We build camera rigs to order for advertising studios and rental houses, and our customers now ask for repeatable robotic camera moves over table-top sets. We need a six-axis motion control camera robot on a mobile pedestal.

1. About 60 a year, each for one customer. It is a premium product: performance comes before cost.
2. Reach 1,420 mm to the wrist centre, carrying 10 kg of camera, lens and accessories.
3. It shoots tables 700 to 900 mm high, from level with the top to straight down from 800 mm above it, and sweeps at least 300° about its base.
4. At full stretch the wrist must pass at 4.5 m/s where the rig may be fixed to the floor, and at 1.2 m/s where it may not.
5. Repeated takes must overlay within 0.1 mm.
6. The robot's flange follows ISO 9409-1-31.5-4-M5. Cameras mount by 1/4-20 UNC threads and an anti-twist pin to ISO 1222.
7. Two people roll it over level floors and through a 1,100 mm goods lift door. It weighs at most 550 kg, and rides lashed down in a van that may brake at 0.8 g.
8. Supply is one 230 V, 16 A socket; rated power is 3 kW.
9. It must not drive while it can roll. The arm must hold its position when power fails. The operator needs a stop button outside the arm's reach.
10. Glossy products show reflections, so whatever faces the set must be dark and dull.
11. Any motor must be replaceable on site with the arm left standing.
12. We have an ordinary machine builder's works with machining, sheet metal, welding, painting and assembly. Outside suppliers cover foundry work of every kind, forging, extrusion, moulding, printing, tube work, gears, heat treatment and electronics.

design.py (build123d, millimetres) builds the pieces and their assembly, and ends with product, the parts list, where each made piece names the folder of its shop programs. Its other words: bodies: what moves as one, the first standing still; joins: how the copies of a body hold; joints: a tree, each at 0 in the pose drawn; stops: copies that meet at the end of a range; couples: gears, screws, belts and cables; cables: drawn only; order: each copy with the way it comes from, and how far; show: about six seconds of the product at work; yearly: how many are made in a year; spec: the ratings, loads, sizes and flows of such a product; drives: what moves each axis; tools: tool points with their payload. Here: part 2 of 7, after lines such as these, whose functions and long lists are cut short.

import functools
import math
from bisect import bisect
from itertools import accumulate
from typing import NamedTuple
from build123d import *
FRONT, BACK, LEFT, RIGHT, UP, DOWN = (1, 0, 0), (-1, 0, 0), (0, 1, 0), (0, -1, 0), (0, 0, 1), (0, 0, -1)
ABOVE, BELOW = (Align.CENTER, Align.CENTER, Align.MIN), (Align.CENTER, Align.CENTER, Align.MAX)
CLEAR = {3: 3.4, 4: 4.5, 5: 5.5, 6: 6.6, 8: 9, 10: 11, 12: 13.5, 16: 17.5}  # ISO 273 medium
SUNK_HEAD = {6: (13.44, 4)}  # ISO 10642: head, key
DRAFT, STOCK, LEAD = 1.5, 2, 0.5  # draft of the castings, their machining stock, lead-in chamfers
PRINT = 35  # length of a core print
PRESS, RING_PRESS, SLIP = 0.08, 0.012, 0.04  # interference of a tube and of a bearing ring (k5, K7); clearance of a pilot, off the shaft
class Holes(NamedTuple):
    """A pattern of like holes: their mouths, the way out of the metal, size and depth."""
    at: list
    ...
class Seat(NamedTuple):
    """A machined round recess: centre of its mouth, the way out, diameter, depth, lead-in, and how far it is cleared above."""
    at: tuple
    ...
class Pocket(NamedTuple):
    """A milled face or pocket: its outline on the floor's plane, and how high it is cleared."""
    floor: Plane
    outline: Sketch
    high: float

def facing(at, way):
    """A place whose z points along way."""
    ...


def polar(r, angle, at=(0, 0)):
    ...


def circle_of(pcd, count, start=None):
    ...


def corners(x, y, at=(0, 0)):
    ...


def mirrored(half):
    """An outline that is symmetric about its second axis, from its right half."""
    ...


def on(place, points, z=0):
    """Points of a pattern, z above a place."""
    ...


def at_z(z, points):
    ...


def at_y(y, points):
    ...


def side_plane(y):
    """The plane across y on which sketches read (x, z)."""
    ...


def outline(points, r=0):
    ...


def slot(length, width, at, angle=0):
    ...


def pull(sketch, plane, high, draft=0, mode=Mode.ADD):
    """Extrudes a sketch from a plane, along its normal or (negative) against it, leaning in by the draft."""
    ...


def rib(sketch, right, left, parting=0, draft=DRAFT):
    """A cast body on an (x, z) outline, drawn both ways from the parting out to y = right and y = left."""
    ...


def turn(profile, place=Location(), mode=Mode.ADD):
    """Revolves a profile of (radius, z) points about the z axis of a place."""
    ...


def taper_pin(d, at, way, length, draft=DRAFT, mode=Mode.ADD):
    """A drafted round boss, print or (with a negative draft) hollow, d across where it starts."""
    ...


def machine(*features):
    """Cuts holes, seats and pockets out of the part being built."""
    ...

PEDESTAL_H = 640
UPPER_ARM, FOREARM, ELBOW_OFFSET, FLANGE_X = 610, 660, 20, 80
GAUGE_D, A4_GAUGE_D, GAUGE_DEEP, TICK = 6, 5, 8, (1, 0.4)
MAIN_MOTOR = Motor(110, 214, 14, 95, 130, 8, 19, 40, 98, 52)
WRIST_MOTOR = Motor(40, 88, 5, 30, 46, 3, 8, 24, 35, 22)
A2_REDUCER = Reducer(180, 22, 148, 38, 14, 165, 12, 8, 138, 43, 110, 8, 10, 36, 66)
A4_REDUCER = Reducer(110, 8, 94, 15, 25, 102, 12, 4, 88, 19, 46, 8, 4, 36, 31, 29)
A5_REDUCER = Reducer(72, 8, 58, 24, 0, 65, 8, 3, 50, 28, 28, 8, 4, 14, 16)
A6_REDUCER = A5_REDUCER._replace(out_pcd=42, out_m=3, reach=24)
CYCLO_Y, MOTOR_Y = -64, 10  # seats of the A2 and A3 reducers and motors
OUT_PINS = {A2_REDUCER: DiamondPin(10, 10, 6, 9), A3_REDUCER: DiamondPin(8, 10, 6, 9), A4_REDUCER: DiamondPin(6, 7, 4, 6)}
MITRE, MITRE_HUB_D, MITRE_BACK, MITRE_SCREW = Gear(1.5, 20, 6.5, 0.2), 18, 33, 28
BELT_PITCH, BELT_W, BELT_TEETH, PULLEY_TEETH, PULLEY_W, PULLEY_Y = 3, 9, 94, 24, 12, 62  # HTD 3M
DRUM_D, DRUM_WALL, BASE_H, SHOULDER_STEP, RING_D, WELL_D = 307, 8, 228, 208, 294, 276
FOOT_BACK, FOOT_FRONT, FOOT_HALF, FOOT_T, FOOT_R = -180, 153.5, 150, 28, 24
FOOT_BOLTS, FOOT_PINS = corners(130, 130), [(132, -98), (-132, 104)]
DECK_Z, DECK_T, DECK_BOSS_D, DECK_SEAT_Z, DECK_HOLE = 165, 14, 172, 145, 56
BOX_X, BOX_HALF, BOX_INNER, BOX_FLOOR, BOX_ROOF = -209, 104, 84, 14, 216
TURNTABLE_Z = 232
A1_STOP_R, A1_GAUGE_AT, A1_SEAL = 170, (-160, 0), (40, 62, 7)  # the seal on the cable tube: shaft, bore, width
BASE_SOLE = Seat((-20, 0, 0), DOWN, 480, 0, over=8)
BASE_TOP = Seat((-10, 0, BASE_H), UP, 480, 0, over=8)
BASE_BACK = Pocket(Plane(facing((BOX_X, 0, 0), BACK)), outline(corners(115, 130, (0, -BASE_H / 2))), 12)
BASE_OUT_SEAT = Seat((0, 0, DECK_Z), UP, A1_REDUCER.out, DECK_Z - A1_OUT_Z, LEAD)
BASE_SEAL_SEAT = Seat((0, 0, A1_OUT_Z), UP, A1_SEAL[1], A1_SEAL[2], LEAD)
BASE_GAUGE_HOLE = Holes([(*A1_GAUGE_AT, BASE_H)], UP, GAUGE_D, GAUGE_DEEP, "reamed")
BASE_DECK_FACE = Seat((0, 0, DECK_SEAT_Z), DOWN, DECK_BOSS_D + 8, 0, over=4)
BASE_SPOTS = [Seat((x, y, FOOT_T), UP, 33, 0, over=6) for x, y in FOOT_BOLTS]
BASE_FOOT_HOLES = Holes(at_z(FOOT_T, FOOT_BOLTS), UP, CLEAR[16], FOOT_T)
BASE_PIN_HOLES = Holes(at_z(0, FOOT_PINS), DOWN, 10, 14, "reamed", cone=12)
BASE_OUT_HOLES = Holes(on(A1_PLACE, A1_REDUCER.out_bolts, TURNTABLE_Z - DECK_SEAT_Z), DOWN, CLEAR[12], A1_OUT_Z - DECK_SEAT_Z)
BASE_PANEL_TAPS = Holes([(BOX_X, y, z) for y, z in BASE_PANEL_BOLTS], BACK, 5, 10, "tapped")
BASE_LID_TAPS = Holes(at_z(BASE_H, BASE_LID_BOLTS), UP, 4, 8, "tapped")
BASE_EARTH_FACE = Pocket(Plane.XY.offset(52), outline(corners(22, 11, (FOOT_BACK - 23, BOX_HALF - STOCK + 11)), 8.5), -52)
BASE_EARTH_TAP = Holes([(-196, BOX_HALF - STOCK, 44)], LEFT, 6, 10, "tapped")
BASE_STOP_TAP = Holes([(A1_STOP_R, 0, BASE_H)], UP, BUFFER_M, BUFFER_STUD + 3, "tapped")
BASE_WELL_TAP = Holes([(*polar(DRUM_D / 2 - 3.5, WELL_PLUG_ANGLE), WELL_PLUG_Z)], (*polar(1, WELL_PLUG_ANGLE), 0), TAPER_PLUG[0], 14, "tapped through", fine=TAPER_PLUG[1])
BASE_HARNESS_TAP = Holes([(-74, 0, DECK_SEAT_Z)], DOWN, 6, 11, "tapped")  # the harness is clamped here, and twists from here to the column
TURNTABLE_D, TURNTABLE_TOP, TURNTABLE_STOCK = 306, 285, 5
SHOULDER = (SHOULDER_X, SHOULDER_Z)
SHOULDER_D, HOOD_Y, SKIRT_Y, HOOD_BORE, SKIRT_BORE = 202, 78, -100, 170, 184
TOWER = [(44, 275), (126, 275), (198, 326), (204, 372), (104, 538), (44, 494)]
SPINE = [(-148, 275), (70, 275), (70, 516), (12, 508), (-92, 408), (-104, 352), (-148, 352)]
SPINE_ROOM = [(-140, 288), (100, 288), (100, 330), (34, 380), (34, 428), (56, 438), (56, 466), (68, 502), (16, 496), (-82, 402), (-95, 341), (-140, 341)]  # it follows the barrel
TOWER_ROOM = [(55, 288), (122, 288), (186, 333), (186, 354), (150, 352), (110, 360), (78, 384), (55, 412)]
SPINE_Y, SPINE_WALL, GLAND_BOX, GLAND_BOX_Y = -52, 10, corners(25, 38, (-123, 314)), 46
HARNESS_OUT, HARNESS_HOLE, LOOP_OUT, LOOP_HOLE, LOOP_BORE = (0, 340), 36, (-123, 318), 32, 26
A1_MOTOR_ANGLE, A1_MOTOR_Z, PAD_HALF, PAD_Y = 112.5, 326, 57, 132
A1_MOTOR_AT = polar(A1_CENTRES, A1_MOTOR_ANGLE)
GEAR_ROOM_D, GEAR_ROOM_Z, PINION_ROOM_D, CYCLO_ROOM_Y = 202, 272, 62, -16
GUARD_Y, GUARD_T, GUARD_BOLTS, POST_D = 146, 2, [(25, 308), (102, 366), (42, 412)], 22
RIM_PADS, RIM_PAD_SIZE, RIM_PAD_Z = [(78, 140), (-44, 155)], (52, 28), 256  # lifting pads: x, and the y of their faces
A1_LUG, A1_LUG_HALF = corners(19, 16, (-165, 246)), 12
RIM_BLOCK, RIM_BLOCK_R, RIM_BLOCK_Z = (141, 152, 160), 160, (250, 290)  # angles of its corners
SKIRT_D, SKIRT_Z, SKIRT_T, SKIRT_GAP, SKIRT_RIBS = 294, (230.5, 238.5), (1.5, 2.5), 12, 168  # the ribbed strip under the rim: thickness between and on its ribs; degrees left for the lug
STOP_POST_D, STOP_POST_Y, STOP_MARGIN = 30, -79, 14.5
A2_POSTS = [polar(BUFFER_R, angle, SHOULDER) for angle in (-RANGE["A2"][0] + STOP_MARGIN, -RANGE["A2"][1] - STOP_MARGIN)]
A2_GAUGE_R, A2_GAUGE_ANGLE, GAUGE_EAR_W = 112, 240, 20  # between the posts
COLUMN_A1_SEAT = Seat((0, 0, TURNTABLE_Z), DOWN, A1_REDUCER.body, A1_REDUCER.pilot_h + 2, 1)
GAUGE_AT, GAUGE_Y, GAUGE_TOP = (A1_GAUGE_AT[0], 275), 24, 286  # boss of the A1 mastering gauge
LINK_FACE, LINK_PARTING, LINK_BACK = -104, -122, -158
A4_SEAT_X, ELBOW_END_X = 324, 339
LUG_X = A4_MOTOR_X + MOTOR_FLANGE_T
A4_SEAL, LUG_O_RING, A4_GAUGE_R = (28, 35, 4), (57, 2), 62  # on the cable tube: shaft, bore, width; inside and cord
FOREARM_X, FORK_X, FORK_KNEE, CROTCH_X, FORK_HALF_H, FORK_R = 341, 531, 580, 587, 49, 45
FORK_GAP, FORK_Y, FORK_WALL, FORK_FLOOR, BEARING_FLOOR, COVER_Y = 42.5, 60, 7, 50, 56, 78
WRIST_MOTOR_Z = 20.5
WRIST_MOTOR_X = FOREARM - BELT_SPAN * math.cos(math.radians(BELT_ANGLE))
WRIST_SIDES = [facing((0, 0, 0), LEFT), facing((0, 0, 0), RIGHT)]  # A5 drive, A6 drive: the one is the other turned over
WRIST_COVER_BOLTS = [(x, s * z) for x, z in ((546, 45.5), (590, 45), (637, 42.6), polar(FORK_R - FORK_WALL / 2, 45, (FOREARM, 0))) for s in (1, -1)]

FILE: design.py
WRIST_COVER_NOTCH, WRIST_COVER_WAYS = 7.6, [s * angle for angle in (90, 90, 90, 45) for s in (1, -1)]  # each screw's notch: its width, and the way that it opens to the edge
MOTOR_PLATE, MOTOR_PLATE_T, MOTOR_PLATE_SLOTS = [(-20, -20), (43, -20), (43, 18), (24, 20), (-20, 20)], 3, [(35, -10), (35, 12)]  # one slot inside the belt, one beside it
MOTOR_PLATE_PLACES = [side * Pos(WRIST_MOTOR_X, WRIST_MOTOR_Z, FORK_FLOOR) for side in WRIST_SIDES]
MOTOR_PLATE_TAPS = Holes(at_z(MOTOR_PLATE_T, WRIST_MOTOR.bolts), UP, 3, MOTOR_PLATE_T, "tapped through")
A5_PLACE = facing((FOREARM, FORK_FLOOR + A5_REDUCER.flange_t, 0), RIGHT)
FORK_BEARING, SHAFT_BEARING = (55, 72, 9), (8, 19, 6)  # 6811 and 698: bore, outside, width
# The fork bearing's outer ring slides in its seat, between a shoulder and two washers; it comes out on the journal.
FORK_BEARING_Y, FORK_FLOAT, KEEPERS = 46.5, 0.5, [polar(40.5, angle, (FOREARM, 0)) for angle in (140, 220)]
CROTCH_HOLE, CROTCH_COVER_D, CROTCH_COVER_T, CROTCH_BOLTS = 56, 76, 1.5, [(0, -33), (0, 33)]
CROTCH_PLACE = facing((CROTCH_X - 1, 0, 0), FRONT)
BELLY_PLACE, BELLY_COVER, BELLY_WINDOW, BELLY_BOLTS = facing((402, 0, -52), DOWN), (30, 27), (18, 16), corners(24, 21)
A4_TUBE_D, A4_TUBE_BORE, A4_COLLAR_D, A4_TUBE_X, FOREARM_WALL_X = A4_SEAL[0], 25, 36, LUG_X - 2, 353
A4_BUSH, A4_BUSH_L, A4_BUSH_LIP = (23, A4_TUBE_D - 0.4, 3), 8, 2  # in each mouth of the tube: bore, flange, its height; length of the stem; radius of the lip
WRIST_COUPLER, WRIST_COUPLER_RISE, ROLL_COUPLER_ANGLE = (13, 24), 8, 208  # angled plug on a small motor's outlet: diameter, length; height of its axis; its swivel on A4
OUTLET_X, OUTLET_Y = WRIST_MOTOR_X - WRIST_MOTOR.square / 2, WRIST_MOTOR.length - WRIST_MOTOR.cap_l / 2 - FORK_FLOOR
COIL_R, COIL_PITCH, COIL_END_X = 35, 21, 525  # the wrist leads, wound side by side
# The forearm cover carries the coil's clamp; through its window an offset key reaches the screws on the A4 output.
FOREARM_COVER_X, FOREARM_COVER_Y, FOREARM_COVER, FOREARM_WINDOW = 441, -49, (73, 31), (64, 22)  # half sizes
FOREARM_COVER_PLACE = facing((FOREARM_COVER_X, FOREARM_COVER_Y, 0), RIGHT)
FOREARM_COVER_BOLTS = corners(66, 27) + corners(22, 27)
LEAD_CLAMP_AT, LEAD_CLAMP_W = (COIL_END_X - 1.75 * COIL_PITCH - FOREARM_COVER_X, 0), 10
A4_GAUGE_L, GAUGE_BOSS_W, A5_GAUGE_ANGLE, A5_GAUGE_R = 14, 16, 35, 105  # bosses under the forearm's two ends
A5_GAUGE_WAY = (-math.cos(math.radians(A5_GAUGE_ANGLE)), 0, -math.sin(math.radians(A5_GAUGE_ANGLE)))
FOREARM_A4_PLACE = facing((A4_SEAT_X, 0, 0), FRONT)
FOREARM_END = Seat((FOREARM_X, 0, 0), BACK, 144, 0, over=6)
FOREARM_A4_SEAT = Seat((FOREARM_X, 0, 0), BACK, A4_REDUCER.out, A4_SEAT_X + A4_REDUCER.out_h - FOREARM_X, LEAD)
FOREARM_TUBE_SEAT = Seat((FOREARM_X, 0, 0), BACK, A4_COLLAR_D, 16)
FOREARM_BACK_FACE = Seat((FOREARM_WALL_X, 0, 0), FRONT, 56, 0, over=3)
FOREARM_A4_HOLES = Holes(on(FOREARM_A4_PLACE, A4_REDUCER.out_bolts, FOREARM_WALL_X - A4_SEAT_X), FRONT, CLEAR[4], FOREARM_WALL_X - FOREARM_X)
FOREARM_PIN_HOLE = Holes(on(FOREARM_A4_PLACE, A4_REDUCER.out_pin, A4_REDUCER.out_h), BACK, OUT_PINS[A4_REDUCER].shank_d, FOREARM_WALL_X - A4_SEAT_X - A4_REDUCER.out_h, "reamed through")
FOREARM_A4_GAUGE = Holes([(FOREARM_X, 0, -A4_GAUGE_R)], BACK, A4_GAUGE_D, A4_GAUGE_L + 1, "reamed through")
FOREARM_A5_GAUGE = Holes([tuple(Vector(FOREARM, 0, 0) + Vector(A5_GAUGE_WAY) * A5_GAUGE_R)], A5_GAUGE_WAY, GAUGE_D, 20, "reamed through")
FOREARM_A5_SEAT = Seat((FOREARM, FORK_FLOOR, 0), LEFT, A5_REDUCER.body, FORK_FLOOR - FORK_GAP + 1, LEAD)
FOREARM_A5_TAPS = Holes(on(A5_PLACE, A5_REDUCER.bolts, A5_REDUCER.flange_t), LEFT, 3, FORK_FLOOR - FORK_GAP, "tapped through")
FOREARM_BEARING_SEAT = Seat((FOREARM, -BEARING_FLOOR, 0), RIGHT, FORK_BEARING[1] + SLIP, BEARING_FLOOR - FORK_BEARING_Y + FORK_FLOAT, LEAD)
FOREARM_BEARING_HOLE = Seat((FOREARM, FORK_FLOAT - FORK_BEARING_Y, 0), RIGHT, FORK_BEARING[1] - 5, FORK_BEARING_Y - FORK_GAP + 0.5)
FOREARM_KEEPER_TAPS = Holes(at_y(-BEARING_FLOOR, KEEPERS), RIGHT, 4, 8, "tapped")
FOREARM_COVER_TAPS = [Holes(on(side, WRIST_COVER_BOLTS, FORK_Y), way, 3, 7, "tapped") for side, way in zip(WRIST_SIDES, (LEFT, RIGHT))]
FOREARM_PLATE_TAPS = [Holes(on(place, MOTOR_PLATE_SLOTS), way, 4, FORK_FLOOR - FORK_GAP, "tapped through") for place, way in zip(MOTOR_PLATE_PLACES, (LEFT, RIGHT))]
FOREARM_WINDOWS = [Pocket(Plane(place * Pos(0, 0, -14)), outline(corners(21, 21), 4.5), 15) for place in MOTOR_PLATE_PLACES]
FOREARM_CROTCH_FACE = Seat((CROTCH_X - 1, 0, 0), FRONT, CROTCH_COVER_D + 2, 0, over=4)
FOREARM_CROTCH_TAPS = Holes(on(CROTCH_PLACE, CROTCH_BOLTS), FRONT, 3, 6, "tapped through")
FOREARM_BELLY_SEAT = Pocket(Plane(BELLY_PLACE), outline(corners(BELLY_COVER[0] + 1, BELLY_COVER[1] + 1), 7), 6)
FOREARM_BELLY_TAPS = Holes(on(BELLY_PLACE, BELLY_BOLTS), DOWN, 3, 10, "tapped through")
FOREARM_SIDE_SEAT = Pocket(Plane(FOREARM_COVER_PLACE), outline(corners(FOREARM_COVER[0] + 1, FOREARM_COVER[1] + 1), 7), 15)
FOREARM_SIDE_WINDOW = Pocket(Plane(FOREARM_COVER_PLACE).offset(-9), outline(corners(*FOREARM_WINDOW), 8), 9)
FOREARM_SIDE_TAPS = Holes(on(FOREARM_COVER_PLACE, FOREARM_COVER_BOLTS), RIGHT, 3, 9, "tapped through")

# ---------------------------------------------------------------- wrist head: x along A6 from the wrist centre
HEAD_HALF, HEAD_X, HEAD_CORNER, HEAD_ROOM_D, HEAD_FLOOR_Y = 40, 50, 22, 38, 22
A6_SEAT_X, CAP_END_X = 40, 76
HEAD_A5_PLACE, A6_PLACE = facing((0, FORK_FLOOR + A5_REDUCER.flange_t, 0), RIGHT), facing((A6_SEAT_X, 0, 0), FRONT)
HEAD_OUT_Y = FORK_FLOOR + A5_REDUCER.flange_t - A5_REDUCER.out_h
JOURNAL_PCD, JOURNAL_SPIGOT, JOURNAL_LIP, JOURNAL_L = 45, 5, (59, FORK_BEARING_Y - HEAD_HALF), 17
JOURNAL_BOLTS = circle_of(JOURNAL_PCD, 4)
JOURNAL_PLACE = facing((0, -HEAD_HALF, 0), RIGHT)
HEAD_A5_RECESS = Seat((0, HEAD_HALF, 0), LEFT, A5_REDUCER.body + 2, HEAD_HALF - HEAD_OUT_Y - 3)
HEAD_A5_SEAT = Seat((0, HEAD_OUT_Y + 3, 0), LEFT, A5_REDUCER.out, 3, LEAD)
HEAD_ROOM = Seat((0, -HEAD_HALF, 0), RIGHT, HEAD_ROOM_D, HEAD_HALF + HEAD_FLOOR_Y, LEAD)
HEAD_DATUM = Seat((0, HEAD_FLOOR_Y, 0), RIGHT, 16, HEAD_OUT_Y - HEAD_FLOOR_Y + 1)  # reamed with the gear room, and clocked for the A5 seat
HEAD_A5_HOLES = Holes(on(HEAD_A5_PLACE, A5_REDUCER.out_bolts, A5_REDUCER.out_h + HEAD_OUT_Y - HEAD_FLOOR_Y), RIGHT, CLEAR[4], HEAD_OUT_Y - HEAD_FLOOR_Y)
HEAD_JOURNAL_TAPS = Holes(on(JOURNAL_PLACE, JOURNAL_BOLTS), RIGHT, 3, 8, "tapped")
HEAD_A6_SEAT = Seat((HEAD_X, 0, 0), FRONT, A6_REDUCER.flange, HEAD_X - A6_SEAT_X, LEAD)
HEAD_THROAT = Seat((A6_SEAT_X, 0, 0), FRONT, HEAD_ROOM_D - 3, A6_SEAT_X - 4)
HEAD_A6_TAPS = Holes(on(A6_PLACE, A6_REDUCER.bolts), FRONT, 3, 10, "tapped")
HEAD_GAUGE_HOLE = Holes([tuple(Vector(A5_GAUGE_WAY) * HEAD_HALF)], A5_GAUGE_WAY, GAUGE_D, GAUGE_DEEP, "reamed", jigged=True)
HEAD_DIMPLE = Seat((37, HEAD_HALF, -17), LEFT, 6, 1.5)
JOURNAL_HOLES = Holes(at_z(JOURNAL_L, JOURNAL_BOLTS), UP, CLEAR[3], JOURNAL_L, sink=(6.5, 3.5))
JOURNAL_JACKS = Holes(at_z(JOURNAL_L, circle_of(JOURNAL_PCD, 2, 0)), UP, 4, JOURNAL_L, "tapped through", sink=(5, 8))  # two screws here push it out of the head
CROSS_SHAFT_Y, COLLAR_D, SHAFT_FLAT = (12, 74), 10.5, 3.5
CROSS_SHAFT_FLATS = [(CROSS_SHAFT_Y[0], MITRE_BACK - 1), (PULLEY_Y + 1, CROSS_SHAFT_Y[1])]
CAP_PLACE, CAP_L, CAP_BORE = facing((A6_SEAT_X + A6_REDUCER.flange_t, 0, 0), FRONT), CAP_END_X - A6_SEAT_X - A6_REDUCER.flange_t, 59
SEAL = (52, 59, 4)  # shaft, bore, width
CAP_HOLES = Holes(at_z(CAP_L, A6_REDUCER.bolts), UP, CLEAR[3], CAP_L)
FLANGE_D, FLANGE_T = SEAL[0], FLANGE_X - A6_SEAT_X - A6_REDUCER.out_h
FLANGE_PLACE, FLANGE_SPIGOT = facing((FLANGE_X - FLANGE_T, 0, 0), FRONT), (16, 2)
TOOL_BOLTS, TOOL_PIN, TOOL_RECESS, TOOL_RIM = circle_of(31.5, 4), (31.5 / 2, 0), (20, 4), (40, FLANGE_X - CAP_END_X)  # ISO 9409-1-31.5-4-M5; the rim stands ahead of the seal
FLANGE_HOLES = Holes(at_z(FLANGE_T, A6_REDUCER.out_bolts), UP, CLEAR[3], FLANGE_T, sink=(6.5, TOOL_RIM[1] + 3.5))  # they notch the rim, and the heads lie behind its step
FLANGE_TAPS = Holes(at_z(FLANGE_T, TOOL_BOLTS), UP, 5, FLANGE_T, "tapped through")
FLANGE_PIN_HOLE = Holes([(*TOOL_PIN, FLANGE_T)], UP, 5, 6, "reamed")
CAP_TICK, FLANGE_TICK = (Pocket(Plane.XY.offset(face - TICK[1]), slot(length, TICK[0], (r, 0)), 1)
                         for face, length, r in ((CAP_L, 6, CAP_BORE / 2 + 4), (FLANGE_T - TOOL_RIM[1], 4, FLANGE_D / 2 - 1.5)))

# ---------------------------------------------------------------- camera mount: z away from the flange, the lens looks along +x
NECK_D, NECK_L, COUPLER_D, NECK_FLANGE_T, COUPLER_T, COUPLER_BORE, COUPLER_BOLTS = 44, 60, 74, 12, 20, 44, circle_of(58, 4, 0)
NECK_HOLES = Holes(at_z(NECK_L, TOOL_BOLTS), UP, CLEAR[5], NECK_L, sink=(9.5, 18))
NECK_PIN_HOLE = Holes([(*TOOL_PIN, 0)], DOWN, 5, 7, "reamed")
NECK_TAPS = Holes(at_z(NECK_L, COUPLER_BOLTS), UP, 6, NECK_FLANGE_T, "tapped through")
COUPLER_HOLES = Holes(at_z(COUPLER_T, COUPLER_BOLTS), UP, CLEAR[6], COUPLER_T)
MOUNT_PINS, MOUNT_PIN_IN = circle_of(58, 2, 45), 6  # pressed through the spacer, into neck and plate
COUPLER_PIN_HOLES = Holes(at_z(COUPLER_T, MOUNT_PINS), UP, 5, COUPLER_T, "reamed through")
NECK_MOUNT_HOLES = Holes(at_z(NECK_L, MOUNT_PINS), UP, 5, NECK_FLANGE_T, "reamed through")
PLATE_X, PLATE_HALF, PLATE_T = (-104, 112), 40, 8
PLATE_Z = NECK_L + COUPLER_T
SHOE_AT, SHOE, SHOE_T, SHOE_BOLTS, CAMERA_SCREW_D = (-70, 0), (27, 58), 10, [(0, -27), (0, 27)], 6.35  # 1/4-20 UNC
CAMERA_BOLTS, CAMERA_SCREW_L, CAMERA_PIN, CAMERA_PIN_OUT = [(0, -14), (0, 14)], 22.2, (14, 14), 4  # ISO 1222: the screws stand out 4.2, and a pin of 5 lies 14 ahead of one
PLATE_HOLES = Holes(at_z(PLATE_T, COUPLER_BOLTS), UP, CLEAR[6], PLATE_T, cone=SUNK_HEAD[6][0])
PLATE_PIN_HOLES = Holes(at_z(PLATE_T, MOUNT_PINS), UP, 5, PLATE_T, "reamed through")
PLATE_SHOE_HOLES = Holes(on(Pos(*SHOE_AT), [*SHOE_BOLTS, *CAMERA_BOLTS], PLATE_T), UP, CLEAR[6], PLATE_T)
PLATE_GRID = Holes(at_z(PLATE_T, [(x, y) for x in (54, 76, 98) for y in (-24, 0, 24)]), UP, CAMERA_SCREW_D, PLATE_T, "tapped through", fine=1.27)  # 1/4-20 UNC, for lens motors and rods
SHOE_TAPS = Holes(at_z(SHOE_T, SHOE_BOLTS), UP, 6, SHOE_T, "tapped through")
SHOE_HOLES = Holes(at_z(SHOE_T, CAMERA_BOLTS), UP, CLEAR[6], SHOE_T)
SHOE_PIN_HOLE = Holes([(*CAMERA_PIN, SHOE_T)], UP, 5, SHOE_T, "reamed through")
CAMERA_BODY, CAMERA_LENS, LENS_Y, LENS_Z = (48, 122, 76), (76, 92), 12, 38

# ---------------------------------------------------------------- signal box: z = 0 is its rim
SIGNAL_BOX, SIGNAL_WALL, SIGNAL_BOLTS = (128, 120, 67), 4.5, corners(57.5, 53.5)
SIGNAL_BOARD, SIGNAL_BOARD_BOLTS, SIGNAL_LIFT = (100, 64), corners(45, 27), 8
SIGNAL_BOARD_AT, SIGNAL_FLOOR = (0, -16), SIGNAL_WALL - SIGNAL_BOX[2]
SIGNAL_SOCKETS = {"supply": (-19, 26), "camera": (6, 26), "lens": (22, 26)}
SIGNAL_TAPS = Holes(at_z(0, SIGNAL_BOLTS), UP, 4, 9, "tapped")
SIGNAL_BOARD_TAPS = Holes(on(Pos(*SIGNAL_BOARD_AT), SIGNAL_BOARD_BOLTS, SIGNAL_FLOOR), UP, 3, SIGNAL_WALL, "tapped through")
GLAND_PLATE_T, GLAND_PLATE_BOLTS, GLAND_AT = 4, corners(49, 25), (28, 1.5)  # from the middle of the box's end
GLAND_PLATE_PLACE = Location(Plane((-SIGNAL_BOX[0] / 2, 0, -SIGNAL_BOX[2] / 2), x_dir=LEFT, z_dir=BACK))
SIGNAL_END_TAPS = Holes(on(GLAND_PLATE_PLACE, GLAND_PLATE_BOLTS), BACK, 3, 5.5, "tapped")
SIGNAL_END_HOLE = Holes(on(GLAND_PLATE_PLACE, [GLAND_AT]), BACK, 26, SIGNAL_WALL + 1)  # the lead's plug passes through it
GLAND_TAP = Holes([(*GLAND_AT, GLAND_PLATE_T)], UP, 25, GLAND_PLATE_T, "tapped through", fine=1.5)
SIGNAL_LEAD_TAP = Holes([(SIGNAL_BOX[0] / 2, 32, -48)], FRONT, 12, SIGNAL_WALL + 3, "tapped through", fine=1)
SIGNAL_LENS_TAP = Holes([(36, 34, -SIGNAL_BOX[2])], DOWN, 16, SIGNAL_WALL, "tapped through", fine=1)

# ---------------------------------------------------------------- pedestal: in the room's frame, the rear panel faces +x
TOP_HALF, TOP_T, LEAN, FLARE, PANEL_L, PANEL_T = (185, 152), 24.5, 23, 68, 548, 2
SIN_LEAN, COS_LEAN = math.sin(math.radians(LEAN)), math.cos(math.radians(LEAN))
KINK = FLARE / SIN_LEAN  # down the panel to where the corner facets begin
FLOOR_Z, FLOOR_T, FLOOR_HALF, FLOOR_CORNER = 80, 20, (386, 350), 56
FLOOR_TOP = FLOOR_Z + FLOOR_T
TUBE, TUBE_WALL, TUBE_R, LEGS = 70, 4, 6, corners(146, 113)
LEG_L = PEDESTAL_H - TOP_T - FLOOR_TOP
CROSS_X, CROSS_Z, CROSS_HALF, TUBE_END, TUBE_END_T = LEGS[0][0] + TUBE, 367, 280, 74, 20
LASHING_STUD, LASHING_COLLAR, LASHING_RING = 24, (36, 10), (24.5, 7, 33)  # swivel eye M16: length of its thread; its collar; radii of its ring and of the ring's bar, height of the ring's middle
PANEL_PLACES = {name: Location(Plane((x * TOP_HALF[0], y * TOP_HALF[1], PEDESTAL_H), x_dir=(-y, x, 0), z_dir=(x * COS_LEAN, y * COS_LEAN, SIN_LEAN)))
                for name, x, y in (("near", 0, -1), ("far", 0, 1), ("rear", 1, 0), ("front", -1, 0))}
PANEL_EDGE_V, PANEL_TOP_V, PANEL_LOW_V = -2.5, -39, -505
SIDE_BOLTS = [(s * u, v) for u, v in ((158, PANEL_TOP_V), (190, PANEL_LOW_V)) for s in (-1, 1)]
END_BOLTS = [(s * u, v) for u, v in ((130, PANEL_TOP_V), (190, PANEL_LOW_V)) for s in (-1, 1)]
BOSS_D, POST_T, PANEL_GAP = 20, 12, 0.5
BOSS_L = (TOP_HALF[0] - LEGS[0][0] - TUBE / 2 - PANEL_TOP_V * SIN_LEAN) / COS_LEAN
POST_HIGH = PEDESTAL_H - FLOOR_TOP  # a post's outline: out from the top plate's edge, up from the floor plate
POST = [(158, 0), (196, 0), *(((POST_HIGH - z) * SIN_LEAN / COS_LEAN, z) for z in (52, 92)), (166, 92)]
POST_PLACES = [Location(Plane((x * TOP_HALF[0], y * TOP_HALF[1], FLOOR_TOP), x_dir=(x, y, 0), z_dir=(y, -x, 0))) * Pos(0, 0, u - POST_T / 2)
               for x, y in ((0, -1), (0, 1), (1, 0), (-1, 0)) for u, v in SIDE_BOLTS if v == PANEL_LOW_V]
BOSS_TAP = Holes([(0, 0, 0)], UP, 6, 12, "tapped")
POST_TAP = Holes([(-PANEL_LOW_V * SIN_LEAN, POST_HIGH + PANEL_LOW_V * COS_LEAN, POST_T / 2)], (COS_LEAN, SIN_LEAN, 0), 6, 12, "tapped")
VENT_D, VENT_PITCH, VENT_COUNT, VENT_V = 4, (12, 10), (29, 5), -374
HITCH, HITCH_WALL, HITCH_L, HITCH_Y, HITCH_V = 40, 3, 100, 326, -460
HATCH, HATCH_V, HATCH_LAP = (116, 62), -205, 6  # half sizes
HINGE, HINGE_T, HINGE_RISE, HINGE_BOLTS = (25, 20), 2, 5, [(u, 12) for u in (-17, 0, 17)]
HINGE_V = HATCH_V + HATCH[1] + 2
HANDLE_SPAN, HANDLE_H, HANDLE_D, HANDLE_V = 96, 38, 8, -255
SLOT_AT, SLOT = (152, -205), (118, 42)
PLUG_PLATE, PLUG_PLATE_V, PLUG_PLATE_T, PLUG_PLATE_BOLTS = (148, 41), -337, 3, corners(139, 32)
PLUG_PLATE_PARTS = {"switch": ((72, 19), 22), "mains": ((-42, -2), 20), "network": ((24, -2), 16), "sync": ((66, -19), 16),
                    "pendant": ((-10, -24), 16), "stop": ((38, -25), 16), "stop 1": ((-104, 17), 16), "stop 2": ((-104, -13), 16)}  # place, thread
PLUG_PLATE_TAPS = [Holes([(*at, PLUG_PLATE_T)], UP, d, PLUG_PLATE_T, "tapped through", fine=1) for at, d in PLUG_PLATE_PARTS.values()]
SHROUDS = {"switch": (9, 58), "mains": (PLUG_PLATE_T, 30)}  # over the 230 V terminals: from and to, behind the plate's face
STOP_BOX, STOP_AT = (68, 54), (525, 140)  # it lies on the floor behind the pedestal
REAR_HINGE_BOLTS, HATCH_HINGE_BOLTS = [(u, HINGE_V + v) for u, v in HINGE_BOLTS], [(u, HINGE_V - HATCH_V - v) for u, v in HINGE_BOLTS]
REAR_PLATE_BOLTS = [(u, PLUG_PLATE_V + v) for u, v in PLUG_PLATE_BOLTS]
PLATE_EARTHS = [(108, -18), (PLUG_PLATE_BOLTS[0][0], 0)]  # earth studs of the connector plate and, through it, of the rear panel
HATCH_HANDLE_BOLTS = [(s * HANDLE_SPAN / 2, HANDLE_V - HATCH_V + 4) for s in (-1, 1)]
OUTRIGGER_Y, OUTRIGGER_X, OUTRIGGER_HALF, OUTRIGGER_T, OUTRIGGER_NOSE = 292, (250, 458), 56, 25, 34
FOOT_X, FOOT_PAD, OUTRIGGER_BOLTS = 433, (115, 20), [(352, 0), (275, -32), (275, 32)]
FOOT_SOLE_T, FOOT_BOSS, FOOT_TOP, FOOT_HEXAGON = 4, (65, 28), 110, (14, 14)  # the pad's hexagon: flats, top; the spindle's head: flats, height
OUTRIGGER_ANCHORS = [(372, -38), (372, 38)]  # the outer one lies clear of pad and floor plate, and takes an M12 rod from a floor anchor
FOOT_SWITCH_X, FOOT_SWITCH, FOOT_SWITCH_BOLTS = (280, 340), (15, 18), [(300, -10), (300, 10)]  # under each outrigger: half width, height
FOOT_ROLLER, FOOT_ROLLER_AT = (12, 6), (385, FOOT_PAD[1] + 5)  # over the pad: diameter, width; (x, z)
FOOT_LEVER, FOOT_LEVER_AT = (3, 6, 3), (FOOT_SWITCH_X[1] - 4, -FOOT_SWITCH[1] / 2)  # thickness, width, pin; (x, z) of that pin
FLOOR_GLANDS = corners(215, OUTRIGGER_Y)
OUTRIGGER_PLACES = [Pos(0, s * OUTRIGGER_Y, FLOOR_Z - OUTRIGGER_T) * Rot(0, 0, a) for a in (0, 180) for s in (-1, 1)]
OUTRIGGER_TAPS = Holes(at_z(OUTRIGGER_T, OUTRIGGER_BOLTS), UP, 16, OUTRIGGER_T, "tapped through")
OUTRIGGER_FOOT_TAP = Holes([(FOOT_X, 0, OUTRIGGER_T)], UP, 20, OUTRIGGER_T, "tapped through")
OUTRIGGER_ANCHOR_HOLES = Holes(at_z(OUTRIGGER_T, OUTRIGGER_ANCHORS), UP, CLEAR[12], OUTRIGGER_T)
OUTRIGGER_SWITCH_TAPS = Holes(at_z(0, FOOT_SWITCH_BOLTS), DOWN, 4, 8, "tapped", jigged=True)
CASTORS, CASTOR_BOLTS, CASTOR_PLATE, CASTOR_WHEEL, CASTOR_H, CASTOR_TRAIL = corners(270, 165), corners(40, 30), (50, 42, 5), (75, 46), 95, 25
CASTOR_PEDAL, PEDAL_HALF = [(28, -8), (55, -8), (55, -22), (165, -22), (165, -26), (52, -26), (52, -12), (28, -12)], (10, 20)  # half widths of its arm and tread
CASTOR_WINDOW, CASTOR_SEAT, CASTOR_SEAT_T = (56, 52), (68, 64), 12  # half sizes: each castor stands up through the floor plate
CASTOR_SEAT_TAPS = Holes(at_z(CASTOR_SEAT_T, CASTOR_BOLTS), UP, 8, CASTOR_SEAT_T, "tapped through")
BALLAST, BALLAST_T, BALLAST_COUNT, BALLAST_BOLTS = (106, 300), 20, 6, corners(80, 206)
CONTROLLER, CONTROLLER_Z = (104, 186, 190), FLOOR_TOP + BALLAST_COUNT * BALLAST_T
SUPPLY, SUPPLY_AT, SUPPLY_BOLTS = (97, 159, 30), (-250, 0), [(0, -85), (0, 85)]
BREAKER_PLATE, BREAKER_PLATE_T, BREAKER_Z = (LEGS[0][1] - TUBE / 2, 55), 6, 458  # between the rear legs, behind the hatch

BREAKER, BREAKER_U, BREAKER_BOLTS, FRAME_EARTH_AT = (45, 90, 62), -25, [(-32, 0), (32, 0)], (48, -10)
BREAKER_TAPS = Holes(on(Pos(BREAKER_U, 0), BREAKER_BOLTS, BREAKER_PLATE_T), UP, 4, BREAKER_PLATE_T, "tapped through")
FRAME_EARTH_TAP = Holes([(*FRAME_EARTH_AT, BREAKER_PLATE_T)], UP, 6, BREAKER_PLATE_T, "tapped through")
TOW_PLACE = Pos(189, -480, 0) * Rot(0, 0, 42)
TONGUE, TONGUE_HALF, TONGUE_T, TONGUE_BOLTS = (-68, 296), 32, 20, [(0, 215), (0, 270)]
TOW_D, TOW_WALL, TOW_PIVOT_Z, TOW_FOLD = 25, 5, 116, 70
KNUCKLE_HALF, KNUCKLE_TOP, KNUCKLE_RAMP = 22.5, 76, (12, 30)  # the ramp lifts the plunger as the bar comes up: width, angle
KNUCKLE_RAMP_DEEP = KNUCKLE_RAMP[0] * math.tan(math.radians(KNUCKLE_RAMP[1]))
CHEEK, CHEEK_T, CHEEK_GAP, TOW_STOP_D, TOW_STOP_R = [(-64, 0), (42, 0), (42, 114), (-18, 114), (-64, 40)], 12, 29, 12, 42
PLUNGER_Z, PLUNGER_M, PLUNGER_PIN, PLUNGER_STROKE = 60, 16, 8, 8  # the plunger locks the bar upright
# Two nested disc springs (4100 N) press the knuckle on a friction washer through the near bush: 33 N m against the 25 of the bar's weight.
PIVOT_M, PIVOT_BUSH_D, PIVOT_BUSH_L, PIVOT_WASHER, FRICTION_D = 12, 20, 15, (13, 30, 3), 44
DISC_SPRING, DISC_SPRING_H = (12.2, 25, 1.5), 1.77  # DIN 2093 A 25: bore, outside, thickness; fitted height, of 2.05 free
TOW_STOPS = [(KNUCKLE_HALF + TOW_STOP_D / 2, TOW_STOP_R),
             tuple(Vector(-KNUCKLE_HALF - TOW_STOP_D / 2, TOW_STOP_R).rotate(Axis.Z, TOW_FOLD))[:2]]  # (y, z) from the pivot
BAR_Z, BAR_D, BAR_WALL, BAR_R, BAR_PATH = 1183, 22, 2.5, 33, [(120, 0, 0), (138, -62, -154), (163, -86, -16)]
HANGER_W, HANGER_T, HANGER_Z, HANGER_R, HANGER_BOLT_Z, HANGER_SLOT, HANGER_BLOCK = 35, 2, (1, 56), 14, 21, (24, 9, 44), (22, 20)
HANGER_BEND, HANGER_WINGS, HANGER_WING_L, HANGER_LIP_L = 2, (12, 36), 14, 10  # inside radius; the wings that fold back beside the block: from, to
# The pole is solid up to its collar and a tube from there to the seam; its head, saddled to the handlebar, comes off by two through bolts.
# In double shear they carry 190 N m and the spigot 170, against the 65 of two hands on the grips.
COLLAR_Z, SEAM_Z, POLE_COLLAR, POLE_SPIGOT_L, POLE_SCREWS, SADDLE_DROP = 435, 1108, (30, 2.3, 14), 55, (23, 42), 4
POLE_SPIGOT_D, POLE_BOLT, POLE_RING_T = 18, (5, 5.3), 1.5  # the bolt: thread, hole (ISO 273 fine)
POLE_FOOT_L, TOW_L, SADDLE_Z = COLLAR_Z - TOW_PIVOT_Z - KNUCKLE_TOP, SEAM_Z - POLE_RING_T - COLLAR_Z, BAR_Z - SEAM_Z
POLE_SOCKET = Holes([(0, 0, TOW_L)], UP, POLE_SPIGOT_D, POLE_SPIGOT_L, "reamed", jigged=True)
POLE_HOLES = Holes([(0, -TOW_D / 2, SEAM_Z - COLLAR_Z - z) for z in POLE_SCREWS], RIGHT, POLE_BOLT[1], TOW_D)
POLE_HEAD_HOLES = Holes([(0, -POLE_SPIGOT_D / 2, -z) for z in POLE_SCREWS], RIGHT, POLE_BOLT[1], POLE_SPIGOT_D)
POLE_SADDLE = Seat((TOW_D / 2, 0, SADDLE_Z), FRONT, BAR_D, TOW_D + 0.5)
FLOOR_OUTRIGGER_HOLES = Holes([(x, y, FLOOR_T) for place in OUTRIGGER_PLACES for x, y, _ in on(place, OUTRIGGER_BOLTS)], UP, CLEAR[16], FLOOR_T)
FLOOR_BALLAST_TAPS = Holes(at_z(FLOOR_T, BALLAST_BOLTS), UP, 10, FLOOR_T, "tapped through")
FLOOR_SUPPLY_TAPS = Holes(on(Pos(*SUPPLY_AT), SUPPLY_BOLTS, FLOOR_T), UP, 4, 8, "tapped")
FLOOR_TONGUE_TAPS = Holes(on(TOW_PLACE, TONGUE_BOLTS, FLOOR_T), UP, 12, FLOOR_T, "tapped through")
FLOOR_GLAND_TAPS = Holes(at_z(FLOOR_T, FLOOR_GLANDS), UP, 12, FLOOR_T, "tapped through", fine=1.5)
TOP_TAPS = Holes(at_z(TOP_T, FOOT_BOLTS), UP, 16, TOP_T, "tapped through")
TOP_PIN_HOLES = Holes([(-x, -y, TOP_T) for x, y in FOOT_PINS], UP, 10, 12.5, "reamed", cone=11, jigged=True)
TOP_HOLE_D = 120
TUBE_END_TAP = Holes([(0, 0, TUBE_END_T)], UP, 16, TUBE_END_T, "tapped through")
BALLAST_HOLES = Holes(at_z(BALLAST_T, BALLAST_BOLTS), UP, CLEAR[10], BALLAST_T)
TONGUE_HOLES = Holes(at_z(0, TONGUE_BOLTS), DOWN, CLEAR[12], TONGUE_T)
TOW_HOLE = Holes([(TOW_D / 2, 0, 0)], FRONT, PIVOT_M + 0.2, TOW_D)
TOW_LOCK_HOLE = Holes([(TOW_D / 2, 0, PLUNGER_Z)], FRONT, PLUNGER_PIN + 0.5, TOW_D)
CHEEK_PIVOT_HOLE = Holes([(0, TOW_PIVOT_Z - FLOOR_Z, CHEEK_T)], UP, PIVOT_BUSH_D, CHEEK_T, "reamed through")
CHEEK_PLUNGER_TAP = Holes([(0, TOW_PIVOT_Z - FLOOR_Z + PLUNGER_Z, CHEEK_T)], UP, PLUNGER_M, CHEEK_T, "tapped through", fine=1.5)
HANGER_TAP = Holes([(0, -HANGER_BLOCK[0] / 2, HANGER_BOLT_Z)], RIGHT, 8, HANGER_BLOCK[0], "tapped through")

# ================================================================ lofted bodies
def section(x, y0, y1, z0, z1, n, slope):
    """The outline across X at x. n: 2 an ellipse, 3 full, 6 nearly square. Both halves lean in from z = 0 by slope, the draft."""
    y, half, edges = (y0 + y1) / 2, (y1 - y0) / 2, []
    for high in (z1, z0):
        lean, turns = slope * abs(high), [k * math.pi / 400 for k in range(401)]
        rise = [abs(math.sin(t)) ** (2 / n) if 0 < k < 400 else 0 for k, t in enumerate(turns)]
        fine = [Vector(x, y + (half - lean * r) * math.copysign(abs(math.cos(t)) ** (2 / n), math.cos(t)), high * r) for t, r in zip(turns, rise)]
        run = [0, *accumulate((b - a).length for a, b in zip(fine, fine[1:]))]
        spots = [(bisect(run, s := run[-1] * k / 16) - 1, s) for k in range(1, 16)]
        points = [fine[0], *(fine[i] + (fine[i + 1] - fine[i]) * ((s - run[i]) / (run[i + 1] - run[i])) for i, s in spots), fine[-1]]
        ways = [Vector(0, -lean, way * high).normalized() * (run[-1] / 16) for way in (1, -1)]
        edges.append(Edge.make_spline(points, ways, parameters=list(range(17)), scale=False))
    return Wire(edges)


def even(rows, count=18):
    """Rows at even steps, on curves that pass through the given ones and never overshoot them."""
    steps = [b[0] - a[0] for a, b in zip(rows, rows[1:])]
    rates = [[(v - u) / h for u, v in zip(a, b)] for a, b, h in zip(rows, rows[1:], steps)]
    slopes = [rates[0], *([2 * p * q / (p + q) if p * q > 0 else 0 for p, q in zip(a, b)] for a, b in zip(rates, rates[1:])), rates[-1]]
    out = []
    for i in range(count):
        s, k = i * sum(steps) / (count - 1), 0
        while k < len(steps) - 1 and s > steps[k]:
            s, k = s - steps[k], k + 1
        t, h = s / steps[k], steps[k]
        out.append([(1 + 2 * t) * (1 - t) ** 2 * a + t * (1 - t) ** 2 * h * p + t * t * (3 - 2 * t) * b + t * t * (t - 1) * h * q
                    for a, b, p, q in zip(rows[k], rows[k + 1], slopes[k], slopes[k + 1])])
    return out


def flowing(rows, at=Plane.XY):
    """A smooth body along X through rows (x, low, high, half depth, fullness), parted on the plane at."""
    slope = math.tan(math.radians(DRAFT))
    return Solid.make_loft([at * section(x, low, high, -half, half, n, slope) for x, low, high, half, n in even(rows)])


def beam(rows):
    """The upper arm's bowed beam: a ridge on its inner face, bevels on its back."""
    wires = []
    for z, half, ridge, back, bevel in even(rows, 13):
        waist = min(LINK_PARTING, ridge - 4)
        points = mirrored([(0, ridge), (half - 1.5, waist + 0.35 * (ridge - waist)), (half, waist), (half - 3, back + bevel), (half - 4 - bevel, back)])
        wires.append(Wire.make_polygon(at_z(z, points)))
    return Solid.make_loft(wires)


# ================================================================ castings: the body as moulded, its cored room, and the machined piece
@functools.cache
def base_body():
    sole, r = Plane.XY.offset(-STOCK), DRUM_D / 2
    with BuildSketch() as drum:
        Circle(r)
        Polygon((0, BOX_HALF), (BOX_X - 5.5, BOX_HALF), (BOX_X - 5.5, -BOX_HALF), (0, -BOX_HALF), align=None)
        fillet([v for v in drum.vertices() if v.X > BOX_X and abs(abs(v.Y) - BOX_HALF) < 0.01], 60)
    with BuildPart() as base:
        pull(drum.sketch, sole, SHOULDER_STEP + STOCK, 1.1)
        pull(outline(corners((FOOT_FRONT - FOOT_BACK) / 2, FOOT_HALF, ((FOOT_FRONT + FOOT_BACK) / 2, 0)), FOOT_R), sole, FOOT_T + 2 * STOCK, 3)
        taper_pin(RING_D + 2, (0, 0, SHOULDER_STEP - 2), UP, BASE_H + STOCK - SHOULDER_STEP + 2, 2)
        pull(outline(corners(55, BOX_HALF - 4.2, (BOX_X + 53.6, 0))), Plane.XY.offset(SHOULDER_STEP - 2), BASE_H + STOCK - SHOULDER_STEP + 2, 1.1)  # head of the connector box
        pull(outline(corners(30, 23, (A1_STOP_R - 8, 0)), 20), sole, BASE_H + 2 * STOCK, 1.1)  # rib of the A1 stop
        taper_pin(WELL_D - 4, (0, 0, DECK_Z), UP, BASE_H - DECK_Z + 5, -2, Mode.SUBTRACT)  # well of the reducer
        fillet(base.edges().filter_by(GeomType.CIRCLE).filter_by_position(Axis.Z, DECK_Z - 0.1, DECK_Z + 0.1), 5)
    return base.part


@functools.cache
def base_room():
    r, roof = DRUM_D / 2 - DRUM_WALL, DECK_Z - DECK_T
    with BuildPart() as room:
        turn([(0, -PRINT), (r - 2, -PRINT), (r, -STOCK), (r - 2.8, roof - 5), (r - 8, roof), (DECK_BOSS_D / 2 + 8, roof),
              (DECK_BOSS_D / 2, DECK_SEAT_Z - STOCK), (DECK_HOLE / 2, DECK_SEAT_Z - STOCK), (DECK_HOLE / 2 - 1.5, DECK_Z + 25), (0, DECK_Z + 25)])
        way = [(BOX_X - 12, BOX_FLOOR), (-100, BOX_FLOOR), (-100, roof - 8), (-150, roof - 8), (-150, BOX_ROOF), (BOX_X - 12, BOX_ROOF)]
        pull(outline(way, 5), side_plane(BOX_INNER), 2 * BOX_INNER)  # connector box
        back = outline(corners(24, BOX_INNER + 7, (BOX_X - 24, 0)), 4)
        with BuildPart(mode=Mode.PRIVATE) as drop:  # print behind the box, down to the parting
            pull(back, Plane.XY.offset(-STOCK), BOX_ROOF + 6, 1.1)
            add(base_body(), mode=Mode.SUBTRACT)
        add(drop.part)
        pull(outline(corners(14, 62, (BOX_X + 27, 0)), 6), Plane.XY.offset(BOX_ROOF - 6), PRINT, 2)  # window under the lid
    return room.part


def make_base():
    with BuildPart() as base:
        add(base_body())
        add(base_room(), mode=Mode.SUBTRACT)
        machine(BASE_SOLE, BASE_TOP, BASE_BACK, BASE_OUT_SEAT, BASE_SEAL_SEAT, BASE_DECK_FACE, BASE_EARTH_FACE, *BASE_SPOTS)
        machine(BASE_FOOT_HOLES, BASE_PIN_HOLES, BASE_OUT_HOLES, BASE_PANEL_TAPS, BASE_LID_TAPS, BASE_STOP_TAP, BASE_EARTH_TAP, BASE_HARNESS_TAP, BASE_GAUGE_HOLE, BASE_WELL_TAP)
    return base.part


def drive_hollows(at, motor, reducer, hood, hood_y, skirt):
    """The cast hollows of a shoulder or elbow barrel: motor pocket, reducer pocket, the dry room behind it and the hole between."""
    x, z = at
    slope, mouth = math.tan(math.radians(DRAFT)), motor.pilot / 2 - 4
    floor, seat, room = MOTOR_Y + STOCK, CYCLO_Y - STOCK, reducer.body / 2 - 3
    turn([(0, hood_y + 1), (hood / 2, hood_y + 1), (hood / 2 - (hood_y - floor) * slope, floor + 3), (hood / 2 - (hood_y - floor) * slope - 3, floor),
          (mouth + 1, floor), (mouth, 0), (mouth + 1, CYCLO_ROOM_Y), (room - 6, CYCLO_ROOM_Y), (room - 1.5, CYCLO_ROOM_Y - 5), (room, seat),
          (skirt / 2, seat), (skirt / 2 + (seat - SKIRT_Y) * slope, SKIRT_Y - 1), (0, SKIRT_Y - 1)], facing((x, 0, z), LEFT), Mode.SUBTRACT)


def barrel(d, at, left):
    """A joint's barrel, drafted both ways from the parting, with rounded rims."""
    r, slope = d / 2, math.tan(math.radians(DRAFT))
    with BuildSketch() as half:
        Polygon((0, SKIRT_Y), (r + SKIRT_Y * slope, SKIRT_Y), (r, 0), (r - left * slope, left), (0, left), align=None)
        fillet(half.vertices().group_by(Axis.Y)[-1].sort_by(Axis.X)[-1], 5)
        fillet(half.vertices().group_by(Axis.Y)[0].sort_by(Axis.X)[-1], 2)
    revolve(facing((at[0], 0, at[1]), LEFT) * (Plane.XZ * half.sketch.face()), Axis((at[0], 0, at[1]), LEFT))


@functools.cache
def column_body():
    r, low = TURNTABLE_D / 2, TURNTABLE_Z - TURNTABLE_STOCK
    pad = corners(PAD_HALF, 28, (A1_MOTOR_AT[0], A1_MOTOR_Z - 23))
    with BuildPart() as motor_pad:
        rib(outline(pad, 6), 0, PAD_Y)
        Cylinder(r - 3, 2 * A1_MOTOR_Z, align=ABOVE, mode=Mode.INTERSECT)
    with BuildPart() as rim_block:
        rib(outline(corners(30, (RIM_BLOCK_Z[1] - RIM_BLOCK_Z[0]) / 2, (25 - r, sum(RIM_BLOCK_Z) / 2))), 0, r)
        edge = [polar(RIM_BLOCK_R, angle) for angle in RIM_BLOCK]
        plan = [(edge[0][0] + 12, 0), (edge[0][0] + 9, edge[0][1] - 8), *edge, (edge[-1][0] - 1.2, 0)]
        extrude(outline(plan), 2 * TURNTABLE_TOP, dir=UP, mode=Mode.INTERSECT)
    with BuildSketch(Plane.XZ) as rim:
        Polygon((0, low - 1), (SKIRT_D / 2, low - 1), (SKIRT_D / 2, SKIRT_Z[1] + 0.5), (r, SKIRT_Z[1] + 4), (r, TURNTABLE_TOP + 0.5), (0, TURNTABLE_TOP + 0.5), align=None)
        fillet(rim.vertices().group_by(Axis.X)[-1].sort_by(Axis.Y)[-1], 9)
    with BuildPart() as column:
        rib(outline(corners(r + 10, (TURNTABLE_TOP - low) / 2, (0, (TURNTABLE_TOP + low) / 2))), -r - 2, r + 2, draft=1.1)
        revolve(rim.sketch, Axis.Z, mode=Mode.INTERSECT)
        barrel(SHOULDER_D, SHOULDER, HOOD_Y)
        rib(outline(TOWER, 8), SPINE_Y - 2, HOOD_Y - 6)
        rib(outline(SPINE, 8), SPINE_Y, 0)
        rib(outline(GLAND_BOX, 7), 0, GLAND_BOX_Y)
        add([motor_pad.part, rim_block.part])
        rib(outline(A1_LUG, 2), -A1_LUG_HALF, A1_LUG_HALF)
        rib(outline(corners(15, 15, (GAUGE_AT[0] + 4, GAUGE_TOP - 15)), 6), -A1_LUG_HALF, GAUGE_Y + STOCK)
        rib(slot(2 * GAUGE_EAR_W, GAUGE_EAR_W + 4, polar(A2_GAUGE_R - GAUGE_EAR_W / 2 + 2, A2_GAUGE_ANGLE, SHOULDER), A2_GAUGE_ANGLE), STOP_POST_Y, 0)
        for x, y in RIM_PADS:
            rib(outline(corners(RIM_PAD_SIZE[0] / 2 + 3, RIM_PAD_SIZE[1] / 2 + 3, (x, RIM_PAD_Z)), 9), 0, y)
        for x, z in GUARD_BOLTS:
            taper_pin(POST_D + 2, (x, 0, z), LEFT, RIM_PADS[1][1])  # cast long: the piece lies on them for milling
        for x, z in A2_POSTS:
            taper_pin(STOP_POST_D + 2, (x, 0, z), RIGHT, -STOP_POST_Y)
        drive_hollows(SHOULDER, MAIN_MOTOR, A2_REDUCER, HOOD_BORE, HOOD_Y, SKIRT_BORE)
    return column.part


@functools.cache
def column_rooms():
    """Two cores: the gear room under the turntable, and the cable room in the spine."""
    r, low = GEAR_ROOM_D / 2, TURNTABLE_Z - TURNTABLE_STOCK
    with BuildPart() as gears:
        turn([(0, low - PRINT - 4), (r, low - PRINT), (r, GEAR_ROOM_Z - 4), (r - 4, GEAR_ROOM_Z), (0, GEAR_ROOM_Z)])
        turn([(0, 0), (PINION_ROOM_D / 2 - 8, 0), (PINION_ROOM_D / 2 - 8, 26), (PINION_ROOM_D / 2, 36), (PINION_ROOM_D / 2, 60), (PINION_ROOM_D / 2 - 4, 64), (0, 64)],
             Pos(*A1_MOTOR_AT, COLUMN_A1_SEAT.deep + TURNTABLE_Z + 2))
    window = [(-84, A1_MOTOR_Z + 10), (28, A1_MOTOR_Z + 10), (28, 392), (34, 430), (34, 494), (16, 492), (-80, 400)]
    with BuildPart() as cables:
        pull(outline(SPINE_ROOM, 5), side_plane(SPINE_Y + SPINE_WALL), SPINE_Y + SPINE_WALL + 8)
        pull(outline(TOWER_ROOM, 4), side_plane(SPINE_Y + SPINE_WALL), SPINE_Y + 2 * SPINE_WALL + 6 - HOOD_Y)
        pull(outline(corners(54, 26, (-28, 314)), 5), side_plane(-10), -28)  # way up from the A1 tube
        pull(outline(corners(16.5, 26, (LOOP_OUT[0], 314)), 5), side_plane(-10), -10 - GLAND_BOX_Y + SPINE_WALL)
        pull(outline(window, 5), side_plane(-10), -10)
        rib(outline(window, 5), 0, PRINT + 15, draft=2)
    return gears.part, cables.part
